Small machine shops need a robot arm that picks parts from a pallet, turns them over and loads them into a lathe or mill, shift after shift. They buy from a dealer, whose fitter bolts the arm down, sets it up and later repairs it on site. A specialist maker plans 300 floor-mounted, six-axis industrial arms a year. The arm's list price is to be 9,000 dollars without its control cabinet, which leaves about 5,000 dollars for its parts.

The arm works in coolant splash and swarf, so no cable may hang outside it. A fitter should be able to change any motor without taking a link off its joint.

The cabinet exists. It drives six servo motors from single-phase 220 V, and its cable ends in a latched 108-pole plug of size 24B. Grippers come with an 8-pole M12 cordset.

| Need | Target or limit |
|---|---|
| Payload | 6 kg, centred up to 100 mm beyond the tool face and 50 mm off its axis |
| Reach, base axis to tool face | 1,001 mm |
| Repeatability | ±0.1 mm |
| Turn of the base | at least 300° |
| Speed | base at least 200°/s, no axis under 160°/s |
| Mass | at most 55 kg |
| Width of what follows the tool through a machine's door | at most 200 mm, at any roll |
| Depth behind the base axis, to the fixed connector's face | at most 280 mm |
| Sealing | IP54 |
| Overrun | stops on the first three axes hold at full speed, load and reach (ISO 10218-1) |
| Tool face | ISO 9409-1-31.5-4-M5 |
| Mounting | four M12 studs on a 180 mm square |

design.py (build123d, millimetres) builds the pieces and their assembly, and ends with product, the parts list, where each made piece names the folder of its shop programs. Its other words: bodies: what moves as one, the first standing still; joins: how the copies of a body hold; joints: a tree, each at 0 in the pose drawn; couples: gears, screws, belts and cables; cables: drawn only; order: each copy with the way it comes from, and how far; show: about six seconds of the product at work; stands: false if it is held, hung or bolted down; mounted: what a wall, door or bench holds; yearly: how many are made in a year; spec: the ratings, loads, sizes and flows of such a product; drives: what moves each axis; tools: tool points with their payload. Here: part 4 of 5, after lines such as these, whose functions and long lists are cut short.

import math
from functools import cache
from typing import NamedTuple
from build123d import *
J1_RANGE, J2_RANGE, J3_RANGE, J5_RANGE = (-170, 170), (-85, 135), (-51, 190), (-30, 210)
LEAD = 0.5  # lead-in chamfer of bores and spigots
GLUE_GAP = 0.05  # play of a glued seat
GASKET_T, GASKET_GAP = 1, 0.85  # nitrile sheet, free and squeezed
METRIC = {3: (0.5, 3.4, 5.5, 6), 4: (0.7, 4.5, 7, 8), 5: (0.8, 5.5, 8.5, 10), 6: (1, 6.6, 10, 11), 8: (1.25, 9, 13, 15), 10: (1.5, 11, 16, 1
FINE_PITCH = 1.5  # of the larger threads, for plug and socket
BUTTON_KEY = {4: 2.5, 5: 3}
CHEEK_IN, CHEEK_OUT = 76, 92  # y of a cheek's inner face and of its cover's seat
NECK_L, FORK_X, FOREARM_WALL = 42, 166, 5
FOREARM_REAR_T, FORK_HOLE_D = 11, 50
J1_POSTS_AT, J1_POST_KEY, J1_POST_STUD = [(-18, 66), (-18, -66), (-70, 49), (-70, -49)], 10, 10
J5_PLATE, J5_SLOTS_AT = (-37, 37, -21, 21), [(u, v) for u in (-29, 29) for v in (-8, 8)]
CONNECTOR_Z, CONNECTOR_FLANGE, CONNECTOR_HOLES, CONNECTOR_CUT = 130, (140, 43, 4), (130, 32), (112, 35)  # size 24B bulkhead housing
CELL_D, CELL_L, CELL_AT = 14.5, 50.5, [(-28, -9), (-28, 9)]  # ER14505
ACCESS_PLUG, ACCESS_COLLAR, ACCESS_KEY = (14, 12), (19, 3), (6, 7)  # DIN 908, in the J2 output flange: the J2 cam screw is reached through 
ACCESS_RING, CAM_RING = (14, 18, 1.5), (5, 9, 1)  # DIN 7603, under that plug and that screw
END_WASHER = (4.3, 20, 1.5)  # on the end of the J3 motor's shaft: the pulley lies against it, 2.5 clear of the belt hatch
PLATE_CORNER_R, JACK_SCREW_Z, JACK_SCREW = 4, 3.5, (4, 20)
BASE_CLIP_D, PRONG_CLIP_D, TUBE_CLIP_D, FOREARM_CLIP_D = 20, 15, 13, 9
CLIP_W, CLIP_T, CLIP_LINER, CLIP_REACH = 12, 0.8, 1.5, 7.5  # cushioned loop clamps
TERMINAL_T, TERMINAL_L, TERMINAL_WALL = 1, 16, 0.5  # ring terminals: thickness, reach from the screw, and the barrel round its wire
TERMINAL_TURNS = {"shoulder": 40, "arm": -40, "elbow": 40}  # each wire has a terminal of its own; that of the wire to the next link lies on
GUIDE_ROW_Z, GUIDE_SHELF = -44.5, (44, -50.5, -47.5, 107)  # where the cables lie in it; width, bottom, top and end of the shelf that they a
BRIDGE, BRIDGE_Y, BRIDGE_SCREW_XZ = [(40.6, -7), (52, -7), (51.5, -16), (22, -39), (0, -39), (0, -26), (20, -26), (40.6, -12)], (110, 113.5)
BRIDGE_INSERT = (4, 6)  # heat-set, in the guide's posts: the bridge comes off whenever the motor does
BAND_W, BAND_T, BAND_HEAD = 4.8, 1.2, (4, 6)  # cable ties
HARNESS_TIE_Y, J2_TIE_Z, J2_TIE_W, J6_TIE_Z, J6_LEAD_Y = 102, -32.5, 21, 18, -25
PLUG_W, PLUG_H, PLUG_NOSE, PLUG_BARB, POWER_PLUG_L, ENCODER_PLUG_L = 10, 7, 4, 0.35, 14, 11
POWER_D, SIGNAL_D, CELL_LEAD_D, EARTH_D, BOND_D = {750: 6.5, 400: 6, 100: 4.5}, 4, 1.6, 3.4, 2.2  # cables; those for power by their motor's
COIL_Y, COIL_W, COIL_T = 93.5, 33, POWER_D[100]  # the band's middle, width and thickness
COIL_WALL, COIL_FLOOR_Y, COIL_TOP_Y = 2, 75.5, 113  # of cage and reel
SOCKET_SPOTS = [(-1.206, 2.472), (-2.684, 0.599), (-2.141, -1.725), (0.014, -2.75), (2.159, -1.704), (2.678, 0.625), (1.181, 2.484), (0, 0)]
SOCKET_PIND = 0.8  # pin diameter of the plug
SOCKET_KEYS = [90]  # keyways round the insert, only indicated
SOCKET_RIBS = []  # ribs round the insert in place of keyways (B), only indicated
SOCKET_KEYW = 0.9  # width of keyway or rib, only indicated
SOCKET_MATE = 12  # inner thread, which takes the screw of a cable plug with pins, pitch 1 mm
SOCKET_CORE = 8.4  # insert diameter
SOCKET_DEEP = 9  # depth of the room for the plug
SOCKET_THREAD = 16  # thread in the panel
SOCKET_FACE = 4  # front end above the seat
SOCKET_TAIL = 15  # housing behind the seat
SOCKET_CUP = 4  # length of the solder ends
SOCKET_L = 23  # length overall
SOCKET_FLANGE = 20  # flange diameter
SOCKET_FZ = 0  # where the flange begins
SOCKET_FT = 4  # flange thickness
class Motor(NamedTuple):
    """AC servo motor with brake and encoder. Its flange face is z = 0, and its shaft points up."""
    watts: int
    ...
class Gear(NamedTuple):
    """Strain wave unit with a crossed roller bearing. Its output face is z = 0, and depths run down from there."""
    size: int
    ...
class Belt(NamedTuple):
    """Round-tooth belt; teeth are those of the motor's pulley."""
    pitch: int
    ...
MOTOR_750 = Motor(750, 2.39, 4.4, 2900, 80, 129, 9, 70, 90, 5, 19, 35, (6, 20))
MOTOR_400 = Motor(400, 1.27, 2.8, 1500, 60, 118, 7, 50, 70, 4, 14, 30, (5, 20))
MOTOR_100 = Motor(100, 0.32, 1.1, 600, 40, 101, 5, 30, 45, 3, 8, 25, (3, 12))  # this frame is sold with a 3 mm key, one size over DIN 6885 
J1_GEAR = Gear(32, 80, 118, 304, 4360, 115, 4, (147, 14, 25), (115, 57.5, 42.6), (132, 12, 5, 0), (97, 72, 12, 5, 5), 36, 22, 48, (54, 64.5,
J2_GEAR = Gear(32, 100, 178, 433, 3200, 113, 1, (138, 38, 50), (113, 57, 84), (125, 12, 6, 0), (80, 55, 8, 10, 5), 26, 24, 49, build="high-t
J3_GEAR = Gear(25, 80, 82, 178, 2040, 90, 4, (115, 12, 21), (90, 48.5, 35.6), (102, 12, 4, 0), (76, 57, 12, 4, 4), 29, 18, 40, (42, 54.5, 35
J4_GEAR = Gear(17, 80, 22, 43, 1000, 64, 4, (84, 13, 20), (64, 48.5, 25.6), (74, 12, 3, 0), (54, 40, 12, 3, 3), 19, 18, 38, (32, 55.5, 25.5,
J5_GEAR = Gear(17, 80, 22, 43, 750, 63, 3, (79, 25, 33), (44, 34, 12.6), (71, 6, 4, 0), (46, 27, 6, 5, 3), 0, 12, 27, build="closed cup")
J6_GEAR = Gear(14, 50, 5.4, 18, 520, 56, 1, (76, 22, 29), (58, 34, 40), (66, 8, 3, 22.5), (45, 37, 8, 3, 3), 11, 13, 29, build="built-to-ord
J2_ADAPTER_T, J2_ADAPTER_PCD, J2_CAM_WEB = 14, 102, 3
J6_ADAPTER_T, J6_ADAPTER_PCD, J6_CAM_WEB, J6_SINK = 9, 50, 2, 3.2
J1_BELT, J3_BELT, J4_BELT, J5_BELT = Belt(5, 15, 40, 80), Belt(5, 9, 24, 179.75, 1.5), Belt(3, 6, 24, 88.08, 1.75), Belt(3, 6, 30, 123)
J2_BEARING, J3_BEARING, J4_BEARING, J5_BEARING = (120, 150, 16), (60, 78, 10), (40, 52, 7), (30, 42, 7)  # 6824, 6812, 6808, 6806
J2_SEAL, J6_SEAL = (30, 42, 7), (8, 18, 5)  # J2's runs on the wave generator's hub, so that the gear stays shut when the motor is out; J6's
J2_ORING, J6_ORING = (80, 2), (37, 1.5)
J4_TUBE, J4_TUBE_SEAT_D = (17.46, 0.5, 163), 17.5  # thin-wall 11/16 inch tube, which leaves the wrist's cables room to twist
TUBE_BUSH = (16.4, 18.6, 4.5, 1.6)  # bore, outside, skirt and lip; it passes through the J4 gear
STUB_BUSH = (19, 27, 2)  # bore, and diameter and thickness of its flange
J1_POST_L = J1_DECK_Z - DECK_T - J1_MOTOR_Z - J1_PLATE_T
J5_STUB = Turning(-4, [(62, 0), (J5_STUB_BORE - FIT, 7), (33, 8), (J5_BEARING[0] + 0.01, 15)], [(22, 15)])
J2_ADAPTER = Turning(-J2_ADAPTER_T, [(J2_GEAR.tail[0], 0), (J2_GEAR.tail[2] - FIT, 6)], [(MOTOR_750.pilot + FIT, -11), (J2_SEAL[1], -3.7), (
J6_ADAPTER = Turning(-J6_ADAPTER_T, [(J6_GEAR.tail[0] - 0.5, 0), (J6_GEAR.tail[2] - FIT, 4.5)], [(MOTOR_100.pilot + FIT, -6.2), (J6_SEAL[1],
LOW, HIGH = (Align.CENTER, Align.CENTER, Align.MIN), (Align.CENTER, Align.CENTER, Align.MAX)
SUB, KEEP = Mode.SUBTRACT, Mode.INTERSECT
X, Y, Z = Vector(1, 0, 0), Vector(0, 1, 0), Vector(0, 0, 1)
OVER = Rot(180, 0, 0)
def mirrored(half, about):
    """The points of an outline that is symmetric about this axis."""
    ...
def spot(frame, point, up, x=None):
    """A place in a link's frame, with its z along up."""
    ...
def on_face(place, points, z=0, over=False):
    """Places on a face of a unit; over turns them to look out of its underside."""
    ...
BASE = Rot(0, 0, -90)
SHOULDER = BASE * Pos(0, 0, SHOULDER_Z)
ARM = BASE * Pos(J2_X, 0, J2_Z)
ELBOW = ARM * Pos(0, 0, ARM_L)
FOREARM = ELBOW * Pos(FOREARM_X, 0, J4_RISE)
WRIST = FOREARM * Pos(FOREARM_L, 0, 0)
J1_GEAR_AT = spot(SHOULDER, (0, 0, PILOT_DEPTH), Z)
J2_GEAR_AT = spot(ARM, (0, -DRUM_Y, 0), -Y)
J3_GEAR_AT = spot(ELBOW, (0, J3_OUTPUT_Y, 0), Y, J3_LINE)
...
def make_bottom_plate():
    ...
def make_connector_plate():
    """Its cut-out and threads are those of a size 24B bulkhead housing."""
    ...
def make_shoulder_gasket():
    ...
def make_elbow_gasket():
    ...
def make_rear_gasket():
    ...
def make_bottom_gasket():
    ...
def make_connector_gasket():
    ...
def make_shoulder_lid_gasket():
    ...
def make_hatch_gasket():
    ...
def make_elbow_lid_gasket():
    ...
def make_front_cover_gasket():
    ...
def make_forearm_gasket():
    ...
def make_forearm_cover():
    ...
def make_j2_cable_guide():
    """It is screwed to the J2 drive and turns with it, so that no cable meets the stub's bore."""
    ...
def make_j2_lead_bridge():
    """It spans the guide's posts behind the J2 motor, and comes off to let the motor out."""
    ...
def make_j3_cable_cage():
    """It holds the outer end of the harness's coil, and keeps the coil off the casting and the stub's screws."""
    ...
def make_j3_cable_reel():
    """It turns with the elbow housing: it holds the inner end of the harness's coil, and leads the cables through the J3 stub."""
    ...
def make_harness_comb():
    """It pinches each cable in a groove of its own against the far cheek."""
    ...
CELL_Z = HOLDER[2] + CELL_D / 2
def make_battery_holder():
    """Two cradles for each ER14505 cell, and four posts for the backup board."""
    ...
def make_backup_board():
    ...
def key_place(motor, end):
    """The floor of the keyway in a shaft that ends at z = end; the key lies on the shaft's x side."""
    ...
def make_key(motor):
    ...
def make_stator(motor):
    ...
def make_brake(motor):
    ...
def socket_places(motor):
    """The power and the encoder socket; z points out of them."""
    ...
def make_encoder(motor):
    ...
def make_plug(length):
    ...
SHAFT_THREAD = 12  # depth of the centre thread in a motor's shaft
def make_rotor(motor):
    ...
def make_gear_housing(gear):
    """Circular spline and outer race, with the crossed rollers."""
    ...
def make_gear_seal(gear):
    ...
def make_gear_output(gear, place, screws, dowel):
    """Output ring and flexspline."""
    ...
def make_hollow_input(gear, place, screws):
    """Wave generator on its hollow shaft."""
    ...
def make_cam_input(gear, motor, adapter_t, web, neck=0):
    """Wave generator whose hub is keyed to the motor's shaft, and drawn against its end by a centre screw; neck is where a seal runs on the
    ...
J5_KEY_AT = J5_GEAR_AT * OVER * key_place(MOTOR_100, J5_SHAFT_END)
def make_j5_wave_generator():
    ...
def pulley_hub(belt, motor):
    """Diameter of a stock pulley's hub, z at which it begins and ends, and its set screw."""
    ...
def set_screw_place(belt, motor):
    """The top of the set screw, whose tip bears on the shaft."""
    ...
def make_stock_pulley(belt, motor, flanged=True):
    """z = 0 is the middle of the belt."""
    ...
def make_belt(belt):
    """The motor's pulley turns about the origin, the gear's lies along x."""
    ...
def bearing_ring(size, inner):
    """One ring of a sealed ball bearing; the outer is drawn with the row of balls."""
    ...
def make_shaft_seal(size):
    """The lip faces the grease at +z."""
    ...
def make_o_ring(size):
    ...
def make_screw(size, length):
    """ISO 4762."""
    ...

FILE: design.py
@cache
def make_button_screw(size, length):
    """ISO 7380."""
    r, tip, head, height = size / 2, 0.6 * METRIC[size][0], 0.95 * size, 0.55 * size
    with BuildPart() as screw:
        with BuildSketch(Plane.XZ):
            with BuildLine():
                Polyline((0.39 * size, height), (0, height), (0, -length), (r - tip, -length), (r, tip - length), (r, 0), (head, 0), (head, 0.15 * height))
                ThreePointArc((head, 0.15 * height), (0.73 * size, 0.65 * height), (0.39 * size, height))
            make_face()
        revolve(axis=Axis.Z)
        with BuildSketch(level(height)):
            RegularPolygon(BUTTON_KEY[size] / 2, 6, major_radius=False)
        extrude(amount=-0.6 * height, mode=SUB)
    return screw.part


def make_access_plug():
    """DIN 908."""
    (d, length), (collar, height), (key, socket) = ACCESS_PLUG, ACCESS_COLLAR, ACCESS_KEY
    with BuildPart() as plug:
        add(revolved(*rings((0, d, -length, -1.5 * FINE_PITCH), (0, d - 1.6 * FINE_PITCH, -length, 0), (0, collar, 0, height))))
        chamfer(plug.faces().sort_by(Axis.Z)[0].edges(), 0.7 * FINE_PITCH)
        chamfer(plug.faces().sort_by(Axis.Z)[-1].edges(), LEAD)
        with BuildSketch(level(height)):
            RegularPolygon(key / 2, 6, major_radius=False)
        extrude(amount=-socket, mode=SUB)
    return plug.part


def make_washer(size, play=0):
    bore, outside, thickness = size
    return revolved(*rings((bore + play, outside, 0, thickness)))


@cache
def make_set_screw(size, length):
    """ISO 4026."""
    with BuildPart() as screw:
        Cylinder(size / 2, length, align=HIGH)
        chamfer(screw.faces().sort_by(Axis.Z)[0].edges(), 0.6 * METRIC[size][0])
        with BuildSketch():
            RegularPolygon(size / 4, 6, major_radius=False)
        extrude(amount=-size / 2, mode=SUB)
    return screw.part


def make_bridge_insert():
    outside, length = BRIDGE_INSERT
    return revolved(*rings((BRIDGE_SCREWS.size, outside, -length, 0)))


def make_pin(pins):
    """ISO 2338."""
    with BuildPart() as pin:
        Cylinder(pins.d / 2, pins.length, align=LOW)
        chamfer(pin.edges().filter_by(GeomType.CIRCLE), pins.d / 10)
    return pin.part


def make_tube_bush():
    """It caps an end of the J4 cable tube, so that no cable meets the steel's edge."""
    bore, outside, skirt, lip = TUBE_BUSH
    with BuildPart() as bush:
        add(revolved(*rings((J4_TUBE_SEAT_D, outside, -skirt, 0), (bore, outside, 0, lip))))
        fillet(bush.faces().sort_by(Axis.Z)[-1].edges(), LEAD)
    return bush.part


def make_stub_bush():
    """It lines the J5 stub, so that no cable meets the steel's edges."""
    (bore, flange, thickness), ((outside, end),) = STUB_BUSH, J5_STUB.inside
    with BuildPart() as bush:
        add(revolved(*rings((bore, flange, -thickness, 0), (bore, outside - GLUE_GAP, 0, end - J5_STUB.start + 1))))
        fillet(bush.edges().filter_by(GeomType.CIRCLE).filter_by(lambda e: e.radius < bore / 2 + 0.1 and not -thickness < e.arc_center.Z < end), 1)
    return bush.part


def make_j1_motor_post():
    """A hexagon standoff; the origin lies under its stud."""
    with BuildPart() as post:
        with BuildSketch():
            RegularPolygon(J1_POST_KEY / 2, 6, major_radius=False, rotation=30)
        extrude(amount=-J1_POST_L)
        along_z(discs(J1_POST_STUDS.size), 0, J1_POST_STUD)
        tapped(J1_POSTS[0], J1_PLATE_SCREWS._replace(feet=J1_PLATE_SCREWS.feet[:1]))
    return post.part


def cable_tie(inside, outside):
    """A band between these outlines, with its head on the x side."""
    box, (thick, long) = outside.bounding_box(), BAND_HEAD
    with BuildPart() as tie:
        with BuildSketch():
            add([outside, Pos(box.max.X + thick / 2 - BAND_T, box.center().Y) * centred(thick, long, 1)])
            add(inside, mode=SUB)
        extrude(amount=BAND_W / 2, both=True)
    return tie.part


def make_harness_tie():
    """Round the guide's shelf and the row of cables on it."""
    width, bottom, _, _ = GUIDE_SHELF
    return cable_tie(*[patch(-width / 2 - t, width / 2 + t, bottom - t, GUIDE_ROW_Z + POWER_D[400] / 2 + t, 1 + t) for t in (0, BAND_T)])


def make_j2_lead_tie():
    """Round the bridge and the J2 motor's two leads."""
    return cable_tie(*[patch(-J2_TIE_W / 2 - t, J2_TIE_W / 2 + t, BRIDGE_Y[0] - t, BRIDGE_Y[1] + POWER_D[750] + 0.5 + t, 0.1 + t) for t in (0, BAND_T)])


def make_coil_tie():
    """Round the band and the wall of cage or reel."""
    return cable_tie(*[patch(-COIL_W / 2 - t, COIL_W / 2 + t, -COIL_T / 2 - t, COIL_T / 2 + COIL_WALL + t, 0.1 + t) for t in (0, BAND_T)])


def make_j6_lead_tie():
    """Round the J6 motor and its two leads."""
    half, lead = MOTOR_100.frame / 2, J6_LEAD_Y - POWER_D[100] / 2
    inside = polygon(mirrored([(13, half), (half, 13), (half, -13), (13, -half - 1), (4.5, lead)], Axis.Y))
    return cable_tie(inside, offset(inside, BAND_T, mode=Mode.PRIVATE))


def clip_centre(d):
    """Where the bundle lies in a loop clamp."""
    return -d / 2 - CLIP_REACH, d / 2 + CLIP_LINER + CLIP_T


@cache
def make_clip(d):
    """The origin lies under the screw."""
    x, z = clip_centre(d)
    with BuildPart() as clip:
        with BuildSketch(side(0)):
            add([discs(2 * z, (x, z)), patch(x, CLIP_W / 2, 0, CLIP_GRIP)])
            add(discs(d, (x, z)), mode=SUB)
        extrude(amount=CLIP_W / 2, both=True)
        fillet(clip.edges().filter_by(Axis.Z).group_by(Axis.X)[-1], 0.4 * CLIP_W)
        along_z(discs(METRIC[4][1]), 0, CLIP_GRIP, SUB)
    return clip.part


def make_hole_plug():
    r, wall = FORK_HOLE_D / 2 - 0.05, FOREARM_WALL
    with BuildPart() as plug:
        add(revolved(polygon([(0, 0), (r - 1.4, 0), (r - 1.4, -wall - 4), (r - 0.6, -wall - 4), (r + 0.5, -wall - 0.3), (r, -wall - 0.1), (r, 0), (r + 2.5, 0), (r + 2.5, 1), (r + 1.5, 1.5), (0, 1.5)])))
        with BuildSketch():
            with PolarLocations(r, 8):
                Rectangle(5, 3)
        extrude(amount=-wall - 4, mode=SUB)
    return plug.part


def make_connector():
    """Size 24B bulkhead housing with its 108-pole insert and locking pegs."""
    length, width, flange = CONNECTOR_FLANGE
    pegs = discs(6, (-42, 17), (42, 17))
    with BuildPart() as housing:
        along_z(centred(length, width, 4), 0, flange)
        along_z(centred(120, width, 5), 0, 29)
        along_z(centred(CONNECTOR_CUT[0] - 2, CONNECTOR_CUT[1] - 1, 2), -10, 0)
        along_z(centred(*CONNECTOR_CUT, 2), 12, 29, SUB)
        along_y(pegs, width / 2, width / 2 + 4)
        along_y(pegs, -width / 2 - 4, -width / 2)
        with BuildSketch(level(12)):
            with GridLocations(5.2, 4.6, 18, 6):
                Rectangle(1.6, 1.6)
        extrude(amount=10)
        cleared(CONNECTOR_AT, CONNECTOR_SCREWS)
    return housing.part


def make_socket_shell():
    with BuildPart() as shell:
        with Locations((0, 0, -SOCKET_TAIL)):
            Cylinder(SOCKET_THREAD / 2, SOCKET_TAIL + SOCKET_FACE, align=(Align.CENTER, Align.CENTER, Align.MIN))
        with Locations((0, 0, SOCKET_FZ)):
            Cylinder(SOCKET_FLANGE / 2, SOCKET_FT, align=(Align.CENTER, Align.CENTER, Align.MIN))
        chamfer(shell.faces().sort_by(Axis.Z)[-1].edges(), 0.4)
        Cylinder(SOCKET_MATE / 2, 3 * SOCKET_L, mode=Mode.SUBTRACT)
    return shell.part


def make_socket_insert():
    with BuildPart() as insert:
        with Locations((0, 0, -SOCKET_TAIL)):
            Cylinder(SOCKET_MATE / 2 - 0.03, SOCKET_TAIL + SOCKET_FACE - SOCKET_DEEP, align=(Align.CENTER, Align.CENTER, Align.MIN))
            Cylinder(SOCKET_CORE / 2, SOCKET_TAIL + SOCKET_FACE - 0.5, align=(Align.CENTER, Align.CENTER, Align.MIN))
        for turn in SOCKET_KEYS:  # keyways of the coding
            with Locations(Location((0, 0, SOCKET_FACE), (0, 0, turn)) * Location((SOCKET_CORE / 2, 0, 0))):
                Box(0.7, SOCKET_KEYW, 2 * SOCKET_DEEP, mode=Mode.SUBTRACT)
        for turn in SOCKET_RIBS:  # coding B has a rib instead, so that no A plug enters
            with Locations(Location((0, 0, SOCKET_FACE - 0.5 - SOCKET_DEEP / 2), (0, 0, turn)) * Location((SOCKET_CORE / 2, 0, 0))):
                Box(1.2, SOCKET_KEYW, SOCKET_DEEP)
        with Locations(*SOCKET_SPOTS):
            Cylinder(SOCKET_PIND / 2 + 0.23, 3 * SOCKET_L, mode=Mode.SUBTRACT)
    return insert.part


def make_socket_contacts():
    with BuildPart() as contacts:
        with BuildSketch(Plane.XY.offset(-SOCKET_TAIL - SOCKET_CUP)):
            with Locations(*SOCKET_SPOTS):
                Circle(SOCKET_PIND / 2 + 0.2)
        extrude(amount=SOCKET_L - 0.8)
        for z, depth in ((SOCKET_FACE - 0.8, -SOCKET_DEEP), (-SOCKET_TAIL - SOCKET_CUP, SOCKET_CUP - 0.8)):  # for the plug's pins, and for the solder
            with BuildSketch(Plane.XY.offset(z)):
                with Locations(*SOCKET_SPOTS):
                    Circle(SOCKET_PIND / 2 + 0.02)
            extrude(amount=depth, mode=Mode.SUBTRACT)
    return contacts.part


def make_cell():
    with BuildPart() as cell:
        along_x(discs(CELL_D), -CELL_L / 2, CELL_L / 2)
    return cell.part


def make_ring_terminal(wire):
    """For a wire of this diameter over its insulation."""
    r = wire / 2 + TERMINAL_WALL
    with BuildPart() as terminal:
        along_z(discs(8.5), 0, TERMINAL_T)
        along_z(patch(-wire / 2, wire / 2, -9, 0), 0, TERMINAL_T)
        along_y(discs(2 * r, (0, r)), -TERMINAL_L, -7)
        along_z(discs(4.3), 0, TERMINAL_T, SUB)
    return terminal.part


# ================================================================ the drives, axis by axis
class Drive(NamedTuple):
    on: str
    moves: str
    place: Location  # a point on the axis, and its direction
    range: tuple
    motor: Motor
    motor_at: Location
    rotor_at: Location
    gear: Gear
    gear_at: Location
    output: Screws
    belt: Belt = None
    belt_at: Location = None


DRIVES = {
    "J1": Drive("base", "shoulder", SHOULDER, J1_RANGE, MOTOR_750, J1_MOTOR_AT, J1_ROTOR_AT, J1_GEAR, J1_GEAR_AT, J1_OUTPUT_SCREWS, J1_BELT, J1_BELT_AT),
    "J2": Drive("shoulder", "arm", spot(ARM, (0, 0, 0), Y), J2_RANGE, MOTOR_750, J2_MOTOR_AT, J2_ROTOR_AT, J2_GEAR, J2_GEAR_AT, J2_OUTPUT_SCREWS),
    "J3": Drive("arm", "elbow", spot(ELBOW, (0, 0, 0), -Y), J3_RANGE, MOTOR_400, J3_MOTOR_AT, J3_ROTOR_AT, J3_GEAR, J3_GEAR_AT, J3_OUTPUT_SCREWS, J3_BELT, J3_BELT_AT),
    "J4": Drive("elbow", "forearm", spot(FOREARM, (0, 0, 0), X), (-190, 190), MOTOR_100, J4_MOTOR_AT, J4_ROTOR_AT, J4_GEAR, J4_GEAR_AT, J4_OUTPUT_SCREWS, J4_BELT, J4_BELT_AT),
    "J5": Drive("forearm", "wrist", spot(WRIST, (0, 0, 0), -Y), J5_RANGE, MOTOR_100, J5_MOTOR_AT, J5_ROTOR_AT, J5_GEAR, J5_GEAR_AT, J5_OUTPUT_SCREWS, J5_BELT, J5_BELT_AT),
    "J6": Drive("wrist", "flange", J6_GEAR_AT, (-360, 360), MOTOR_100, J6_MOTOR_AT, J6_ROTOR_AT, J6_GEAR, J6_GEAR_AT, TOOL_FLANGE_SCREWS)}
J1, J2, J3, J4, J5, J6 = DRIVES.values()
MOTOR_RPM, OVERLOAD, PAYLOAD_KG = 3000, 3, 6
SHOULDER_GASKETS_AT = [spot(SHOULDER, (0, y, 0), -Y) for y in (-CHEEK_OUT, CHEEK_OUT + GASKET_T)]
REAR_GASKET_AT = REAR_COVER_AT * ON_GASKET.inverse()
CELLS_AT = on_face(HOLDER_AT, CELL_AT, CELL_Z)
HOLE_PLUG_AT = spot(FOREARM, (FORK_X, 0, 0), X)
JACK_SCREW_AT = spot(J5_PLATE_AT, (J5_PLATE[1] + JACK_SCREW[1], 0, JACK_SCREW_Z), X)
HARNESS_TIE_AT, J2_TIE_AT, J6_TIE_AT = spot(ARM, (0, HARNESS_TIE_Y, 0), -Y), ARM * Pos(0, 0, J2_TIE_Z), WRIST * Pos(0, 0, J6_TIE_Z)
EARTH_SCREWS = {"base": EARTH_SCREW, "shoulder": CHEEK_EARTH_SCREW, "arm": PRONG_EARTH_SCREW, "elbow": ELBOW_EARTH_SCREW, "forearm": FOREARM_EARTH_SCREW}
# the terminals of the earth wires that arrive in a link, and of those that leave it for the next
ARRIVING = {link: screw.feet[0] for link, screw in EARTH_SCREWS.items()}
LEAVING = {link: ARRIVING[link] * Pos(0, 0, TERMINAL_T) * Rot(0, 0, turn) for link, turn in TERMINAL_TURNS.items()}
FED_LINKS = ["base", "shoulder"]  # earthed straight from the connector, by the thicker wire
SMALL_TERMINALS = [*[(link, place) for link, place in ARRIVING.items() if link not in FED_LINKS], *LEAVING.items()]


def fitted(screws):
    return [seat * (make_button_screw if screws.button else make_screw)(screws.size, screws.length) for seat in screws.seats]


def pressed(pins):
    return [seat * make_pin(pins) for seat in pins.seats]


def sockets(drive):
    return [drive.motor_at * place for place in socket_places(drive.motor)]


def key_of(drive):
    return drive.rotor_at * key_place(drive.motor, drive.motor.reach)


def set_screw(drive):
    """A stock pulley's set screw, which reaches from the hub's rim to the shaft."""
    d, _, _, size = pulley_hub(drive.belt, drive.motor)
    return size, (d - drive.motor.shaft) // 2


def in_hub(drive, place):
    return place * set_screw_place(drive.belt, drive.motor) * make_set_screw(*set_screw(drive))


def in_adapter(place, adapter):
    """Where an adapter's O-ring and its shaft seal lie."""
    return place * Pos(0, 0, sum(adapter.groove[1:]) / 2), place * Pos(0, 0, adapter.inside[0][1])


(J2_ORING_AT, J2_SEAL_AT), (J6_ORING_AT, J6_SEAL_AT) = in_adapter(J2_ADAPTER_AT, J2_ADAPTER), in_adapter(J6_ADAPTER_AT, J6_ADAPTER)

if __name__ == "__main__":
    elbow_cover, forearm_cover = make_elbow_cover(), make_forearm_cover()
    shoulder_gasket, elbow_gasket, forearm_gasket = make_shoulder_gasket(), make_elbow_gasket(), make_forearm_gasket()
    assembly = Compound(children=[
        BASE * make_pedestal(),  # Pedestal-1
        REAR_GASKET_AT * make_rear_gasket(),  # Rear gasket-1
        REAR_COVER_AT * make_rear_cover(),  # Rear cover-1
        *fitted(REAR_SCREWS),  # Rear cover screw

        CONNECTOR_SEAT * make_connector_gasket(),  # Connector gasket-1
        CONNECTOR_PLATE_AT * make_connector_plate(),  # Connector plate-1
        *fitted(CONNECTOR_PLATE_SCREWS),  # Connector plate screw
        CONNECTOR_AT * make_connector(),  # Base connector-1
        *fitted(CONNECTOR_SCREWS),  # Connector screw
        HOLDER_AT * make_battery_holder(),  # Battery holder-1
        *[place * make_cell() for place in CELLS_AT],  # Backup cell
        BOARD_AT * make_backup_board(),  # Backup board-1
        *fitted(BOARD_SCREWS),  # Board screw
        *[ARRIVING[link] * make_ring_terminal(EARTH_D) for link in FED_LINKS],  # Earth terminal
        *[place * make_ring_terminal(BOND_D) for _, place in SMALL_TERMINALS],  # Small earth terminal
        *fitted(EARTH_SCREW),  # Earth screw
        BOTTOM_SEAT * make_bottom_gasket(),  # Bottom gasket-1
        BOTTOM_PLATE_AT * make_bottom_plate(),  # Bottom plate-1
        *fitted(BOTTOM_SCREWS),  # Bottom plate screw
        BASE_CLIP_AT * make_clip(BASE_CLIP_D),  # Base cable clip-1
        *fitted(BASE_CLIP_SCREW),  # Base clip screw
        J1.motor_at * make_stator(J1.motor),  # J1 motor stator-1
        J1.motor_at * make_brake(J1.motor),  # J1 motor brake-1
        J1.motor_at * make_encoder(J1.motor),  # J1 motor encoder-1
        J1.rotor_at * make_rotor(J1.motor),  # J1 motor rotor-1
        key_of(J1) * make_key(J1.motor),  # J1 motor key-1
        J1_PLATE_AT * make_j1_motor_plate(),  # J1 motor plate-1
        *fitted(J1_MOTOR_SCREWS),  # J1 motor screw
        *[place * make_j1_motor_post() for place in J1_POSTS],  # J1 motor post
        *[place * make_jack_block() for place in J1_JACKS_AT],  # J1 jack block
        *fitted(J1_JACK_BLOCK_SCREWS),  # J1 jack block screw
        *[tip * Pos(0, 0, JACK_SCREW[1]) * make_set_screw(*JACK_SCREW) for tip in J1_JACK_TIPS],  # J1 jack screw
        *fitted(J1_PLATE_SCREWS),  # J1 plate screw
        J1.belt_at * make_stock_pulley(J1.belt, J1.motor),  # J1 motor pulley-1
        in_hub(J1, J1.belt_at),  # J1 set screw-1
        J1.belt_at * make_belt(J1.belt),  # J1 belt-1
        J1_PULLEY_AT * make_j1_gear_pulley(),  # J1 gear pulley-1
        *fitted(J1_PULLEY_SCREWS),  # J1 pulley screw
        J1.gear_at * make_gear_housing(J1.gear),  # J1 gear housing-1
        J1.gear_at * make_gear_seal(J1.gear),  # J1 gear oil seal-1
        J1.gear_at * make_hollow_input(J1.gear, J1.gear_at, J1_PULLEY_SCREWS),  # J1 wave generator-1
        J1.gear_at * make_gear_output(J1.gear, J1.gear_at, J1.output, J1_DOWEL),  # J1 flexspline-1
        *fitted(J1_GEAR_SCREWS),  # J1 gear screw
        SHOULDER * make_shoulder(),  # Shoulder-1
        *pressed(J1_DOWEL),  # J1 dowel
        SHOULDER * make_j1_stop_dog(),  # J1 stop dog-1
        *[place * make_j1_buffer() for place in J1_BUFFERS_AT],  # J1 buffer
        *fitted(J1_OUTPUT_SCREWS),  # J1 output screw
        J1_TUBE_AT * make_j1_cable_tube(),  # J1 cable tube-1
        *fitted(J1_TUBE_SCREWS),  # J1 tube screw
        SHOULDER_LID_SEAT * make_shoulder_lid_gasket(),  # Shoulder lid gasket-1
        SHOULDER_LID_AT * make_shoulder_lid(),  # Shoulder lid-1
        *fitted(SHOULDER_LID_SCREWS),  # Shoulder lid screw
        *[place * make_j2_buffer() for place in J2_BUFFERS_AT],  # J2 buffer
        COMB_AT * make_harness_comb(),  # Harness comb-1
        *fitted(COMB_SCREWS),  # Comb screw
        *pressed(J2_DOWEL),  # J2 dowel
        J2_FLANGE_AT * make_j2_output_flange(),  # J2 output flange-1
        *pressed(CHEEK_DOWEL),  # Cheek dowel
        ACCESS_AT * make_washer(ACCESS_RING, 0.2),  # Access plug ring-1
        ACCESS_THREAD.seats[0] * make_access_plug(),  # Access plug-1
        *fitted(J2_FLANGE_SCREWS),  # J2 flange screw
        *fitted(J2_OUTPUT_SCREWS),  # J2 output screw
        J2_STUB_AT * make_j2_stub(),  # J2 stub-1
        *fitted(J2_STUB_SCREWS),  # J2 stub screw
        *fitted(CHEEK_EARTH_SCREW),  # Shoulder earth screw
        *[place * shoulder_gasket for place in SHOULDER_GASKETS_AT],  # Shoulder gasket
        SHOULDER * make_near_shoulder_cover(),  # Near shoulder cover-1
        *fitted(DIMPLE_SCREW),  # Cover blanking screw
        SHOULDER * make_far_shoulder_cover(),  # Far shoulder cover-1
        *fitted(both(COVER_SCREWS[-1][0], COVER_SCREWS[1][0])),  # Shoulder cover long screw
        *fitted(both(COVER_SCREWS[-1][1], COVER_SCREWS[1][1])),  # Shoulder cover middle screw
        *fitted(both(COVER_SCREWS[-1][2], COVER_SCREWS[1][2])),  # Shoulder cover short screw
        ARM * make_arm_drive_half(),  # Arm drive half-1
        ARM * make_arm_cable_half(),  # Arm cable half-1
        *pressed(TIE_DOWELS),  # Arm dowel
        *fitted(both(TIE_SCREWS, UPPER_TIE_SCREWS)),  # Arm screw
        *fitted(PRONG_SCREW),  # Prong blanking screw
        *fitted(PRONG_EARTH_SCREW),  # Arm earth screw
        J2.gear_at * make_gear_housing(J2.gear),  # J2 gear housing-1
        J2.gear_at * make_gear_seal(J2.gear),  # J2 gear oil seal-1
        J2.gear_at * make_cam_input(J2.gear, J2.motor, J2_ADAPTER_T, J2_CAM_WEB, J2_SEAL[0]),  # J2 wave generator-1
        J2.gear_at * make_gear_output(J2.gear, J2.gear_at, J2.output, J2_DOWEL),  # J2 flexspline-1
        *fitted(J2_GEAR_SCREWS),  # J2 gear screw
        J2_ADAPTER_AT * make_j2_adapter(),  # J2 motor adapter-1
        J2_ORING_AT * make_o_ring(J2_ORING),  # J2 O-ring-1
        J2_SEAL_AT * make_shaft_seal(J2_SEAL),  # J2 shaft seal-1
        *fitted(J2_ADAPTER_SCREWS),  # J2 adapter screw
        J2.motor_at * make_stator(J2.motor),  # J2 motor stator-1
        J2.motor_at * make_brake(J2.motor),  # J2 motor brake-1
        J2.motor_at * make_encoder(J2.motor),  # J2 motor encoder-1
        J2.rotor_at * make_rotor(J2.motor),  # J2 motor rotor-1
        key_of(J2) * make_key(J2.motor),  # J2 motor key-1
        *fitted(J2_MOTOR_SCREWS),  # J2 motor screw
        CAM_RING_AT * make_washer(CAM_RING, 0.2),  # Cam screw ring-1
        *fitted(J2_CAM_SCREW),  # J2 cam screw
        J2_BEARING_AT * bearing_ring(J2_BEARING, inner=False),  # J2 bearing outer ring-1
        J2_BEARING_AT * bearing_ring(J2_BEARING, inner=True),  # J2 bearing inner ring-1
        ARM * make_j2_cable_guide(),  # J2 cable guide-1
        *fitted(GUIDE_SCREWS),  # Cable guide screw
        *[foot * make_bridge_insert() for foot in BRIDGE_SCREWS.feet],  # Bridge insert
        ARM * make_j2_lead_bridge(),  # J2 lead bridge-1
        *fitted(BRIDGE_SCREWS),  # Bridge screw
        HARNESS_TIE_AT * make_harness_tie(),  # Harness tie-1
        J2_TIE_AT * make_j2_lead_tie(),  # J2 lead tie-1
        J3.motor_at * make_stator(J3.motor),  # J3 motor stator-1
        J3.motor_at * make_brake(J3.motor),  # J3 motor brake-1
        J3.motor_at * make_encoder(J3.motor),  # J3 motor encoder-1
        J3.rotor_at * make_rotor(J3.motor),  # J3 motor rotor-1
        key_of(J3) * make_key(J3.motor),  # J3 motor key-1
        J3_PLATE_AT * make_j3_motor_plate(),  # J3 motor plate-1
        *fitted(J3_MOTOR_SCREWS),  # J3 motor screw
        *fitted(J3_PLATE_SCREWS),  # J3 plate screw
        J3.belt_at * make_stock_pulley(J3.belt, J3.motor),  # J3 motor pulley-1
        in_hub(J3, J3.belt_at),  # J3 set screw-1
        END_WASHER_AT * make_washer(END_WASHER),  # J3 end washer-1
        *fitted(J3_END_SCREW),  # J3 end screw
        J3.belt_at * make_belt(J3.belt),  # J3 belt-1
        J3_PULLEY_AT * make_j3_gear_pulley(),  # J3 gear pulley-1
        *fitted(J3_PULLEY_SCREWS),  # J3 pulley screw
        J3.gear_at * make_gear_housing(J3.gear),  # J3 gear housing-1
        J3.gear_at * make_gear_seal(J3.gear),  # J3 gear oil seal-1
        J3.gear_at * make_hollow_input(J3.gear, J3.gear_at, J3_PULLEY_SCREWS),  # J3 wave generator-1
        J3.gear_at * make_gear_output(J3.gear, J3.gear_at, J3.output, J3_DOWEL),  # J3 flexspline-1
        *fitted(J3_GEAR_SCREWS),  # J3 gear screw
        *pressed(J3_BUFFER_PINS),  # J3 buffer pin
        *[place * make_j3_buffer() for place in J3_BUFFERS_AT],  # J3 buffer
        J3_STUB_AT * make_j3_stub(),  # J3 stub-1
        *fitted(J3_STUB_SCREWS),  # J3 stub screw
        ELBOW * make_j3_cable_cage(),  # J3 cable cage-1
        *fitted(CAGE_SCREWS),  # Cage screw with thread lock
        CAGE_TIE_AT * make_coil_tie(),  # Cage tie-1
        PRONG_CLIP_AT * make_clip(PRONG_CLIP_D),  # Arm cable clip-1
        *fitted(PRONG_CLIP_SCREW),  # Arm clip screw
        HATCH_AT * make_hatch_gasket(),  # Hatch gasket-1
        HATCH_AT * make_belt_hatch(),  # Belt hatch-1
        *fitted(HATCH_SCREWS),  # Belt hatch screw
        *[place * elbow_gasket for place in OVAL_SEATS],  # Elbow gasket
        *[place * ON_GASKET * elbow_cover for place in OVAL_SEATS],  # Elbow cover
        *fitted(both(*OVAL_SCREWS)),  # Elbow cover screw
        ELBOW * make_elbow_housing(),  # Elbow housing-1
        *pressed(J3_DOWEL),  # J3 dowel
        *fitted(J3_OUTPUT_SCREWS),  # J3 output screw
        ELBOW * make_j3_cable_reel(),  # J3 cable reel-1
        *fitted(REEL_SCREWS),  # Reel screw with thread lock
        REEL_TIE_AT * make_coil_tie(),  # Reel tie-1
        J3_BEARING_AT * bearing_ring(J3_BEARING, inner=False),  # J3 bearing outer ring-1
        J3_BEARING_AT * bearing_ring(J3_BEARING, inner=True),  # J3 bearing inner ring-1
        J4.motor_at * make_stator(J4.motor),  # J4 motor stator-1
        J4.motor_at * make_brake(J4.motor),  # J4 motor brake-1
        J4.motor_at * make_encoder(J4.motor),  # J4 motor encoder-1
        J4.rotor_at * make_rotor(J4.motor),  # J4 motor rotor-1
        key_of(J4) * make_key(J4.motor),  # J4 motor key-1
        J4_PLATE_AT * make_j4_motor_plate(),  # J4 motor plate-1
        *fitted(J4_MOTOR_SCREWS),  # J4 motor screw
        *fitted(J4_PLATE_SCREWS),  # J4 plate screw
        J4.belt_at * make_stock_pulley(J4.belt, J4.motor),  # J4 motor pulley-1
        in_hub(J4, J4.belt_at),  # J4 set screw-1
        J4.belt_at * make_belt(J4.belt),  # J4 belt-1
        J4_INPUT_AT * make_j4_input_tube(),  # J4 input tube-1
        *fitted(J4_INPUT_SCREWS),  # J4 input screw
        J4_BEARING_AT * bearing_ring(J4_BEARING, inner=False),  # J4 bearing outer ring-1
        J4_BEARING_AT * bearing_ring(J4_BEARING, inner=True),  # J4 bearing inner ring-1
        J4.gear_at * make_gear_housing(J4.gear),  # J4 gear housing-1
        J4.gear_at * make_gear_seal(J4.gear),  # J4 gear oil seal-1
        J4.gear_at * make_hollow_input(J4.gear, J4.gear_at, J4_INPUT_SCREWS),  # J4 wave generator-1
        J4.gear_at * make_gear_output(J4.gear, J4.gear_at, J4.output, J4_DOWEL),  # J4 flexspline-1
        *fitted(J4_GEAR_SCREWS),  # J4 gear screw
        BOX_COVER_SEAT * make_front_cover_gasket(),  # Front cover gasket-1
        BOX_COVER_AT * make_elbow_front_cover(),  # Elbow front cover-1
        *fitted(BOX_SCREWS),  # Front cover screw
        *fitted(ELBOW_EARTH_SCREW),  # Elbow earth screw
        ELBOW_CLIP_AT * make_clip(PRONG_CLIP_D),  # Elbow cable clip-1
        *fitted(ELBOW_CLIP_SCREW),  # Elbow clip screw
        ELBOW_LID_SEAT * make_elbow_lid_gasket(),  # Elbow lid gasket-1
        ELBOW_LID_AT * make_elbow_lid(),  # Elbow lid-1
        *fitted(ELBOW_LID_SCREWS),  # Elbow lid screw
        FOREARM * make_forearm(),  # Forearm-1
        *pressed(J4_DOWEL),  # J4 dowel
        *fitted(J4_OUTPUT_SCREWS),  # J4 output screw
        J4_TUBE_AT * make_j4_cable_tube(),  # J4 cable tube-1
        *[place * make_tube_bush() for place in TUBE_BUSHES_AT],  # Cable tube bush
        TUBE_CLIP_AT * make_clip(TUBE_CLIP_D),  # Tube cable clip-1
        *fitted(TUBE_CLIP_SCREW),  # Tube clip screw
        *fitted(FOREARM_EARTH_SCREW),  # Forearm earth screw
        HOLE_PLUG_AT * make_hole_plug(),  # Hole plug-1
        USER_SOCKET_AT * make_socket_shell(),  # User socket-1
        USER_SOCKET_AT * make_socket_insert(),  # User socket insert-1
        USER_SOCKET_AT * make_socket_contacts(),  # User socket contacts-1
        J5.motor_at * make_stator(J5.motor),  # J5 motor stator-1
        J5.motor_at * make_brake(J5.motor),  # J5 motor brake-1
        J5.motor_at * make_encoder(J5.motor),  # J5 motor encoder-1
        J5.rotor_at * make_rotor(J5.motor),  # J5 motor rotor-1
        key_of(J5) * make_key(J5.motor),  # J5 motor key-1
        J5_PLATE_AT * make_j5_motor_plate(),  # J5 motor plate-1
        *fitted(J5_MOTOR_SCREWS),  # J5 motor screw
        *fitted(J5_PLATE_SCREWS),  # J5 plate screw
        JACK_AT * make_jack_block(),  # J5 jack block-1
        JACK_SCREW_AT * make_set_screw(*JACK_SCREW),  # J5 jack screw-1
        *fitted(JACK_BLOCK_SCREWS),  # Jack block screw
        J5.belt_at * make_stock_pulley(J5.belt, J5.motor),  # J5 motor pulley-1
        in_hub(J5, J5.belt_at),  # J5 set screw-1
        J5.belt_at * make_belt(J5.belt),  # J5 belt-1
        J5_PULLEY_AT * make_stock_pulley(J5.belt, J5.motor, flanged=False),  # J5 gear pulley-1
        in_hub(J5, J5_PULLEY_AT),  # J5 set screw-2
        J5_KEY_AT * make_key(J5.motor),  # J5 gear key-1
        J5.gear_at * make_gear_housing(J5.gear),  # J5 gear housing-1
        J5.gear_at * make_gear_seal(J5.gear),  # J5 gear oil seal-1
        J5.gear_at * make_j5_wave_generator(),  # J5 wave generator-1
        J5.gear_at * make_gear_output(J5.gear, J5.gear_at, J5.output, J5_DOWEL),  # J5 flexspline-1
        *fitted(J5_GEAR_SCREWS),  # J5 gear screw
        J5_STUB_AT * make_j5_stub(),  # J5 stub-1
        *fitted(J5_STUB_SCREWS),  # J5 stub screw
        J5_BUSH_AT * make_stub_bush(),  # J5 stub bush-1
        *fitted(J5_STOP_SCREW),  # J5 stop screw
        J5_BEARING_AT * bearing_ring(J5_BEARING, inner=False),  # J5 bearing outer ring-1

        J5_BEARING_AT * bearing_ring(J5_BEARING, inner=True),  # J5 bearing inner ring-1
        FOREARM_CLIP_AT * make_clip(FOREARM_CLIP_D),  # Forearm cable clip-1
        *fitted(FOREARM_CLIP_SCREW),  # Forearm clip screw
        *[place * forearm_gasket for place in BLACK_SEATS],  # Forearm gasket
        *[place * ON_FOAM * forearm_cover for place in BLACK_SEATS],  # Forearm cover
        *fitted(both(*BLACK_SCREWS)),  # Forearm cover screw
        WRIST * make_wrist_body(),  # Wrist body-1
        *pressed(J5_DOWEL),  # J5 dowel
        *fitted(J5_OUTPUT_SCREWS),  # J5 output screw
        J6.motor_at * make_stator(J6.motor),  # J6 motor stator-1
        J6.motor_at * make_brake(J6.motor),  # J6 motor brake-1
        J6.motor_at * make_encoder(J6.motor),  # J6 motor encoder-1
        J6.rotor_at * make_rotor(J6.motor),  # J6 motor rotor-1
        key_of(J6) * make_key(J6.motor),  # J6 motor key-1
        *fitted(J6_MOTOR_SCREWS),  # J6 motor screw
        J6_TIE_AT * make_j6_lead_tie(),  # J6 lead tie-1
        J6_ADAPTER_AT * make_j6_adapter(),  # J6 motor adapter-1
        J6_ORING_AT * make_o_ring(J6_ORING),  # J6 O-ring-1
        J6_SEAL_AT * make_shaft_seal(J6_SEAL),  # J6 shaft seal-1
        *fitted(J6_ADAPTER_SCREWS),  # J6 adapter screw
        J6.gear_at * make_gear_housing(J6.gear),  # J6 gear housing-1
        J6.gear_at * make_gear_seal(J6.gear),  # J6 gear oil seal-1
        J6.gear_at * make_cam_input(J6.gear, J6.motor, J6_ADAPTER_T, J6_CAM_WEB),  # J6 wave generator-1
        J6.gear_at * make_gear_output(J6.gear, J6.gear_at, J6.output, J6_DOWEL),  # J6 flexspline-1
        *fitted(J6_CAM_SCREW),  # J6 cam screw
        *fitted(J6_GEAR_SCREWS),  # J6 gear screw
        TOOL_FLANGE_AT * make_tool_flange(),  # Tool flange-1
        *pressed(J6_DOWEL),  # J6 dowel
        *fitted(TOOL_FLANGE_SCREWS),  # Tool flange screw
        *[sockets(drive)[0] * make_plug(POWER_PLUG_L) for drive in DRIVES.values()],  # Power plug
        *[sockets(drive)[1] * make_plug(ENCODER_PLUG_L) for drive in DRIVES.values()],  # Encoder plug
    ])


# ================================================================ parts list
YELLOW, GREY = "#fcc30f paint", "dark grey paint"
CAST = "aluminium A356"  # solution treated and aged to T6 before it is machined
BAR, SHEET, NITRILE = "aluminium 6061-T6", "mild steel S235", "rubber NBR"
# name: body, material, finish, copies
MADE = {
    "Pedestal": ("base", CAST, GREY, 1), "Rear cover": ("base", CAST, GREY, 1), "Rear gasket": ("base", NITRILE, "black rubber", 1),
    "Connector plate": ("base", SHEET, "zinc steel", 1), "Bottom plate": ("base", SHEET, "zinc steel", 1),
    "Battery holder": ("base", "PA12", "grey plastic", 1), "Backup board": ("base", "FR4", "green plastic", 1),
    "J1 motor plate": ("base", BAR, "aluminium", 1), "J1 jack block": ("base", BAR, "aluminium", len(J1_JACKS_AT)), "J1 gear pulley": ("J1 input", BAR, "aluminium", 1),
    "Shoulder": ("shoulder", CAST, YELLOW, 1), "Near shoulder cover": ("shoulder", CAST, YELLOW, 1), "Far shoulder cover": ("shoulder", CAST, YELLOW, 1),
    "Shoulder gasket": ("shoulder", NITRILE, "black rubber", 2), "Shoulder lid": ("shoulder", BAR, YELLOW, 1), "J1 cable tube": ("shoulder", "acetal (POM)", "white plastic", 1),
    "J2 output flange": ("shoulder", "aluminium 7075-T6", "aluminium", 1), "J2 stub": ("shoulder", "steel C45", "blackened steel", 1),
    "Arm drive half": ("arm", CAST, YELLOW, 1), "Arm cable half": ("arm", CAST, YELLOW, 1), "Belt hatch": ("arm", CAST, YELLOW, 1),
    "Elbow cover": ("arm", CAST, YELLOW, 2), "Elbow gasket": ("arm", NITRILE, "black rubber", 2), "J2 motor adapter": ("arm", BAR, "aluminium", 1),
    "J3 motor plate": ("arm", BAR, "aluminium", 1), "J3 gear pulley": ("J3 input", BAR, "aluminium", 1), "J3 stub": ("arm", "steel C45", "blackened steel", 1),
    "Elbow housing": ("elbow", CAST, YELLOW, 1), "Elbow front cover": ("elbow", BAR, YELLOW, 1), "Elbow lid": ("elbow", BAR, YELLOW, 1),
    "J4 motor plate": ("elbow", BAR, "aluminium", 1), "J4 input tube": ("J4 input", BAR, "aluminium", 1),
    "Forearm": ("forearm", CAST, YELLOW, 1), "Forearm cover": ("forearm", "PC-ABS", "black plastic", 2), "Forearm gasket": ("forearm", "foam", "black rubber", 2),
    "J4 cable tube": ("forearm", "stainless steel 304", "stainless steel", 1), "J5 motor plate": ("forearm", BAR, "aluminium", 1),
    "J5 jack block": ("forearm", BAR, "aluminium", 1), "J5 stub": ("forearm", "steel C45", "blackened steel", 1),
    "Wrist body": ("wrist", CAST, YELLOW, 1), "J6 motor adapter": ("wrist", BAR, "aluminium", 1), "Tool flange": ("flange", "steel C45", YELLOW, 1),
    "J1 stop dog": ("shoulder", "alloy steel 42CrMo4", "blackened steel", 1), "J1 buffer": ("shoulder", "TPU", "amber plastic", len(J1_BUFFERS_AT)),
    "J2 buffer": ("shoulder", "TPU", "yellow plastic", len(J2_BUFFERS_AT)), "J3 buffer": ("arm", "TPU", "yellow plastic", len(J3_BUFFERS_AT)),
    "J2 cable guide": ("arm", "PA12", "grey plastic", 1), "J2 lead bridge": ("arm", "PA12", "grey plastic", 1), "Harness comb": ("shoulder", "PA12", "grey plastic", 1),
    "J3 cable cage": ("arm", "PA12", "grey plastic", 1), "J3 cable reel": ("elbow", "PA12", "grey plastic", 1),
    **{f"{name} gasket": (body, NITRILE, "black rubber", 1)
       for name, body in (("Bottom", "base"), ("Connector", "base"), ("Shoulder lid", "shoulder"), ("Hatch", "arm"), ("Elbow lid", "elbow"), ("Front cover", "elbow"))}}
SAME_SHAPE = {"J1 jack block": "J5 jack block"}
SCREWS = {
    "base": {"Rear cover screw": REAR_SCREWS, "Connector plate screw": CONNECTOR_PLATE_SCREWS, "Connector screw": CONNECTOR_SCREWS, "Board screw": BOARD_SCREWS,
             "Earth screw": EARTH_SCREW, "Bottom plate screw": BOTTOM_SCREWS, "Base clip screw": BASE_CLIP_SCREW, "J1 motor screw": J1_MOTOR_SCREWS,
             "J1 plate screw": J1_PLATE_SCREWS, "J1 jack block screw": J1_JACK_BLOCK_SCREWS, "J1 gear screw": J1_GEAR_SCREWS},
    "J1 input": {"J1 pulley screw": J1_PULLEY_SCREWS},
    "shoulder": {"J1 output screw": J1_OUTPUT_SCREWS, "J1 tube screw": J1_TUBE_SCREWS, "Shoulder lid screw": SHOULDER_LID_SCREWS, "Comb screw": COMB_SCREWS,
                 "J2 flange screw": J2_FLANGE_SCREWS, "J2 output screw": J2_OUTPUT_SCREWS, "J2 stub screw": J2_STUB_SCREWS, "Shoulder earth screw": CHEEK_EARTH_SCREW,
                 "Cover blanking screw": DIMPLE_SCREW,
                 **{f"Shoulder cover {kind} screw": both(near, far) for kind, near, far in zip(("long", "middle", "short"), COVER_SCREWS[-1], COVER_SCREWS[1])}},
    "arm": {"Arm screw": both(TIE_SCREWS, UPPER_TIE_SCREWS), "J2 gear screw": J2_GEAR_SCREWS, "J2 adapter screw": J2_ADAPTER_SCREWS, "J2 motor screw": J2_MOTOR_SCREWS,
            "J3 motor screw": J3_MOTOR_SCREWS, "J3 plate screw": J3_PLATE_SCREWS, "J3 gear screw": J3_GEAR_SCREWS,
            "J3 stub screw": J3_STUB_SCREWS, "Arm clip screw": PRONG_CLIP_SCREW, "Belt hatch screw": HATCH_SCREWS,
            "Elbow cover screw": both(*OVAL_SCREWS), "Cable guide screw": GUIDE_SCREWS, "Arm earth screw": PRONG_EARTH_SCREW, "Prong blanking screw": PRONG_SCREW,
            "Bridge screw": BRIDGE_SCREWS, "Cage screw with thread lock": CAGE_SCREWS},
    "J2 rotor": {"J2 cam screw": J2_CAM_SCREW},
    "J3 rotor": {"J3 end screw": J3_END_SCREW},
    "J3 input": {"J3 pulley screw": J3_PULLEY_SCREWS},
    "elbow": {"J3 output screw": J3_OUTPUT_SCREWS, "J4 motor screw": J4_MOTOR_SCREWS, "J4 plate screw": J4_PLATE_SCREWS, "J4 gear screw": J4_GEAR_SCREWS,
              "Front cover screw": BOX_SCREWS, "Elbow lid screw": ELBOW_LID_SCREWS, "Elbow clip screw": ELBOW_CLIP_SCREW, "Elbow earth screw": ELBOW_EARTH_SCREW,
              "Reel screw with thread lock": REEL_SCREWS},
    "J4 input": {"J4 input screw": J4_INPUT_SCREWS},
    "forearm": {"J4 output screw": J4_OUTPUT_SCREWS, "J5 motor screw": J5_MOTOR_SCREWS, "J5 plate screw": J5_PLATE_SCREWS,
                "Jack block screw": JACK_BLOCK_SCREWS, "J5 gear screw": J5_GEAR_SCREWS, "J5 stub screw": J5_STUB_SCREWS, "Forearm clip screw": FOREARM_CLIP_SCREW,
                "Forearm cover screw": both(*BLACK_SCREWS), "Tube clip screw": TUBE_CLIP_SCREW, "Forearm earth screw": FOREARM_EARTH_SCREW, "J5 stop screw": J5_STOP_SCREW},
    "wrist": {"J5 output screw": J5_OUTPUT_SCREWS, "J6 motor screw": J6_MOTOR_SCREWS, "J6 adapter screw": J6_ADAPTER_SCREWS, "J6 gear screw": J6_GEAR_SCREWS},
    "J6 rotor": {"J6 cam screw": J6_CAM_SCREW},
    "flange": {"Tool flange screw": TOOL_FLANGE_SCREWS}}
# name: body, pins, the copy that they are pressed into
PINS = {"J1 dowel": ("shoulder", J1_DOWEL, "Shoulder-1"), "J2 dowel": ("shoulder", J2_DOWEL, "J2 flexspline-1"), "Arm dowel": ("arm", TIE_DOWELS, "Arm drive half-1"),
        "J3 dowel": ("elbow", J3_DOWEL, "Elbow housing-1"), "J4 dowel": ("forearm", J4_DOWEL, "Forearm-1"), "J5 dowel": ("wrist", J5_DOWEL, "Wrist body-1"),
        "J6 dowel": ("flange", J6_DOWEL, "Tool flange-1"), "Cheek dowel": ("shoulder", CHEEK_DOWEL, "Shoulder-1"), "J3 buffer pin": ("arm", J3_BUFFER_PINS, "Arm drive half-1")}
# axis: number, size, grams, the bodies of its outer and of its inner ring
BEARINGS = {"J2": (6824, J2_BEARING, 570, "arm", "shoulder"), "J3": (6812, J3_BEARING, 105, "elbow", "arm"),
            "J4": (6808, J4_BEARING, 33, "elbow", "J4 input"), "J5": (6806, J5_BEARING, 25, "wrist", "forearm")}
pieces, bodies, copies, joins, joints, couples, drives = {}, {"base": []}, {}, [], [], [], []


def enter(name, on, **entry):
    """Lists a piece; on names the body of each of its copies."""
    on = [on] if isinstance(on, str) else on
    pieces[name], copies[name] = entry, [f"{name}-{k + 1}" for k in range(len(on))]
    for body, copy in zip(on, copies[name]):
        bodies.setdefault(body, []).append(copy)


def buy(name, on, bought, material, finish, grams, **more):
    enter(name, on, bought=bought, material=material, finish=finish, grams=round(grams, 1), **more)


def xyz(vector):
    return [round(v, 3) + 0 for v in vector]


def threads(place, screws, depth=None):
    """The tapped holes that a bought piece at this place has for these screws."""
    return [{"male": False, "d": screws.size, "pitch": screws.pitch, "from": xyz(foot.position), "to": xyz((foot * Pos(0, 0, -(depth or screws.thread))).position)}
            for foot in seen_from(place, screws.feet)]


def hinge(name, on, moves, place, **more):
    joints.append({"name": name, "type": "hinge", "on": on, "moves": moves, "at": xyz(place.position), "axis": xyz(place.z_axis.direction), **more})


for name, (body, material, finish, count) in MADE.items():
    enter(name, [body] * count, folder=SAME_SHAPE.get(name, name).lower().replace(" ", "_"), material=material, finish=finish)
for body, sets in SCREWS.items():
    for name, screws in sets.items():
        enter(name, [body] * len(screws.feet), bought=f"ISO{7380 if screws.button else 4762} M{screws.size}x{screws.length}", finish="blackened steel")
for name, (body, pins, into) in PINS.items():
    enter(name, [body] * len(pins.feet), bought=f"ISO2338 {pins.d}x{pins.length}")
    joins += [[copy, into, "press"] for copy in copies[name]]
for axis, (number, size, grams, outer, inner) in BEARINGS.items():
    bought = "sealed ball bearing {}-2RS, {} x {} x {}".format(number, *size)
    buy(f"{axis} bearing outer ring", outer, bought, "bearing steel", "ground steel", 0.6 * grams)
    buy(f"{axis} bearing inner ring", inner, bought, "bearing steel", "ground steel", 0.4 * grams)

INPUT_SCREWS = {"J1": J1_PULLEY_SCREWS, "J3": J3_PULLEY_SCREWS, "J4": J4_INPUT_SCREWS}
ADAPTERS = {"J2": (J2_ADAPTER_SCREWS, J2_ORING, J2_SEAL), "J6": (J6_ADAPTER_SCREWS, J6_ORING, J6_SEAL)}
HOUSED = {axis: drive.moves if axis == "J2" else drive.on for axis, drive in DRIVES.items()}  # the J2 drive rides in the arm, and its output stands still
for axis, drive in DRIVES.items():
    motor, gear, belt, host = drive.motor, drive.gear, drive.belt, HOUSED[axis]
    rotor = f"{axis} rotor"
    wave = f"{axis} input" if belt else rotor
    bought = f"AC servo motor {motor.watts} W 220 V {motor.amps} A, {motor.torque} N m, {MOTOR_RPM} rpm ({2 * MOTOR_RPM} at most), with 24 V brake and 17-bit absolute encoder"
    buy(f"{axis} motor stator", host, bought, "aluminium, iron and copper", "black paint", 0.55 * motor.grams)
    buy(f"{axis} motor brake", host, bought, "steel", "dark grey paint", 0.2 * motor.grams)
    buy(f"{axis} motor encoder", host, bought, "aluminium", "red paint", 0.05 * motor.grams)
    shaft_end = Screws(motor.screw, 0, 0, [Pos(0, 0, motor.reach)])
    buy(f"{axis} motor rotor", rotor, bought, "steel", "bright steel", 0.2 * motor.grams, threads=threads(Pos(), shaft_end, SHAFT_THREAD))
    key = dict(bought="parallel key DIN6885 A {0} x {0} x {1}".format(*motor.key), material="steel C45", finish="bright steel", grams=motor.key[0] ** 2 * motor.key[1] / 135)
    buy(f"{axis} motor key", rotor, **key)
    bought = f"strain wave reducer, {gear.build} unit {gear.size}, {gear.ratio} to 1, {gear.rated} N m, with crossed roller bearing"
    buy(f"{axis} gear housing", host, bought, "alloy steel", YELLOW if axis == "J6" else "grey steel", 0.6 * gear.grams,
        threads=threads(drive.gear_at, ADAPTERS[axis][0]) if axis in ADAPTERS else [])
    buy(f"{axis} gear oil seal", host, bought, "rubber", "black rubber", 0.005 * gear.grams)
    buy(f"{axis} flexspline", drive.on if axis == "J2" else drive.moves, bought, "alloy steel", "bright steel", 0.27 * gear.grams, threads=threads(drive.gear_at, drive.output))
    buy(f"{axis} wave generator", wave, bought, "alloy steel", "bright steel", 0.125 * gear.grams, threads=threads(drive.gear_at, INPUT_SCREWS[axis]) if gear.hub else [])
    hinge(axis, drive.on, drive.moves, drive.place, range=list(drive.range))
    hinge(wave, host, wave, drive.place * OVER if axis == "J2" else drive.place)
    couples.append({"follows": wave, "drive": axis, "ratio": -gear.ratio, "between": [f"{axis} wave generator-1", f"{axis} flexspline-1"], "unit": True})
    given = motor.torque * (belt.ratio if belt else 1) * gear.ratio * gear.efficiency
    drives.append({"joint": axis, "by": [f"{axis} motor stator-1", f"{axis} motor rotor-1"], "rated": round(min(gear.rated, given), 1),
                   "peak": round(min(gear.peak, OVERLOAD * given), 1), "speed": 6 * MOTOR_RPM / gear.ratio, "brake": True})
    if belt:
        size, length = set_screw(drive)
        pulley = dict(bought=f"timing pulley HTD {belt.pitch}M, {belt.teeth} teeth, {belt.width} mm belt, bore {motor.shaft}, keyway", material="aluminium 6061", finish="aluminium",
                      grams=belt.r ** 2 * (belt.width + 6) / 130, threads=threads(Pos(), Screws(size, 0, 0, [set_screw_place(belt, motor)]), length))
        buy(f"{axis} motor pulley", rotor, **pulley)
        if axis == "J5":
            buy("J5 gear pulley", wave, **{**pulley, "bought": pulley["bought"] + ", without flanges"})  # the belt slides on over it
            buy("J5 gear key", wave, **key)
        enter(f"{axis} set screw", [rotor, wave] if axis == "J5" else rotor, bought=f"ISO4026 M{size}x{length}")
        loop = round(belt.length)
        buy(f"{axis} belt", host, f"timing belt round-tooth {belt.pitch} mm, {belt.width} wide, endless, {loop} long", "rubber", "black rubber",
            loop * belt.width * belt.pitch / 1500, flexible=True)
        hinge(rotor, host, rotor, Pos(drive.rotor_at.position - drive.place.position) * drive.place)
        couples.append({"follows": rotor, "drive": wave, "between": [f"{axis} motor pulley-1", "J4 input tube-1" if axis == "J4" else f"{axis} gear pulley-1"], "belt": f"{axis} belt-1"})
    else:
        _, ring, seal = ADAPTERS[axis]
        enter(f"{axis} O-ring", host, bought="ORING {}x{}".format(*ring))
        buy(f"{axis} shaft seal", host, "rotary shaft seal {} x {} x {}, nbr".format(*seal), "rubber", "black rubber", seal[1] ** 2 * seal[2] / 900)
        joins.append([f"{axis} shaft seal-1", f"{axis} motor adapter-1", "press"])
for name, kind in (("Power plug", "6-pole power and brake, 3 mm pitch, 600 V 8.5 A"), ("Encoder plug", "6-pole shielded encoder")):
    buy(name, list(HOUSED.values()), f"servo motor plug, {kind}, keyed, with latch and removable crimp contacts", "PA6", "black plastic", 4)
    joins += [[copy, f"{axis} motor encoder-1", "snap"] for axis, copy in zip(DRIVES, copies[name])]
buy("Access plug", "shoulder", f"screw plug DIN908 M{ACCESS_PLUG[0]}x{FINE_PITCH}, steel, hexagon socket {ACCESS_KEY[0]}", "mild steel S235", "zinc steel", 18.3,
    threads=[{"male": True, "d": ACCESS_PLUG[0], "pitch": FINE_PITCH, "from": [0, 0, -1.5 * FINE_PITCH], "to": [0, 0, -ACCESS_PLUG[1]]}])
for name, body, size, grams in (("Access plug ring", "shoulder", ACCESS_RING, 1.3), ("Cam screw ring", "J2 rotor", CAM_RING, 0.4)):
    buy(name, body, "flat sealing ring DIN 7603 {0} x {1} x {2}, copper, for M{0}".format(*size), "copper, annealed", "copper", grams)
enter("Bridge insert", ["arm"] * len(BRIDGE_SCREWS.feet), bought=f"INSERT M{BRIDGE_SCREWS.size}x{BRIDGE_INSERT[1]}")
buy("J3 end washer", "J3 rotor", "mudguard washer {} x {} x {}".format(*END_WASHER), "mild steel S235", "zinc steel", 3.5)
for name, body, d in (("Base", "base", BASE_CLIP_D), ("Arm", "arm", PRONG_CLIP_D), ("Elbow", "elbow", PRONG_CLIP_D), ("Tube", "forearm", TUBE_CLIP_D), ("Forearm", "forearm", FOREARM_CLIP_D)):
    buy(f"{name} cable clip", body, f"cushioned loop clamp for a {d} mm harness, M4", "zinc steel", "zinc steel", d / 2)
for name, body, holder in (("Harness", "arm", "J2 cable guide-1"), ("J2 lead", "arm", "J2 lead bridge-1"), ("J6 lead", "wrist", "J6 motor stator-1"),
                           ("Cage", "arm", "J3 cable cage-1"), ("Reel", "elbow", "J3 cable reel-1")):
    buy(f"{name} tie", body, f"cable tie {BAND_W} x 200, heat stabilised", "PA6", "black plastic", 1, flexible=True)
    joins.append([f"{name} tie-1", holder, "tie"])
buy("J1 motor post", ["base"] * len(J1_POSTS), f"hexagon standoff M6 x {J1_POST_L}, male and female, {J1_POST_KEY} across flats", "steel", "zinc steel", 30,
    threads=[*threads(J1_POSTS[0], J1_PLATE_SCREWS)[:1], {"male": True, "d": 6, "pitch": METRIC[6][0], "from": [0, 0, 0], "to": [0, 0, J1_POST_STUD]}])
enter("J1 jack screw", ["base"] * len(J1_JACK_TIPS), bought="ISO4026 M{}x{}".format(*JACK_SCREW))
enter("J5 jack screw", "forearm", bought="ISO4026 M{}x{}".format(*JACK_SCREW))
buy("J5 stub bush", "forearm", f"flanged nylon bush {STUB_BUSH[0]} x {J5_STUB.inside[0][0]} x 20", "PA6", "white plastic", 3)
buy("Cable tube bush", ["forearm"] * len(TUBE_BUSHES_AT), f"end bush for {J4_TUBE_SEAT_D} mm conduit", "PA6", "white plastic", 0.5)
buy("Hole plug", "forearm", f"hole plug {FORK_HOLE_D} mm, flat head, panel {FOREARM_WALL}", "PA6", YELLOW, 6)
bought = "circular connector M12 A, 8 pins, panel, front mount, 30 V, 2 A"
buy("User socket", "forearm", bought, "brass, nickel plated", "nickel", 18,
    threads=[{"male": True, "d": SOCKET_THREAD, "pitch": FINE_PITCH, "from": [0, 0, -SOCKET_TAIL], "to": [0, 0, 0]},
             {"male": False, "d": SOCKET_MATE, "pitch": 1, "from": [0, 0, SOCKET_FACE - SOCKET_DEEP], "to": [0, 0, SOCKET_FACE]}])
buy("User socket insert", "forearm", bought, "pa66", "black plastic", 2)
buy("User socket contacts", "forearm", bought, "brass, gold plated", "gold", 1.1)
buy("Base connector", "base", "heavy-duty connector size 24B, bulkhead housing with seal, 108-pole insert and earth, 250 V 10 A", "aluminium A380", "grey paint", 330)
buy("Backup cell", ["base"] * len(CELL_AT), "primary cell ER14505, 3.6 V 2.4 Ah, with lead and plug", "steel", "violet plastic", 19)
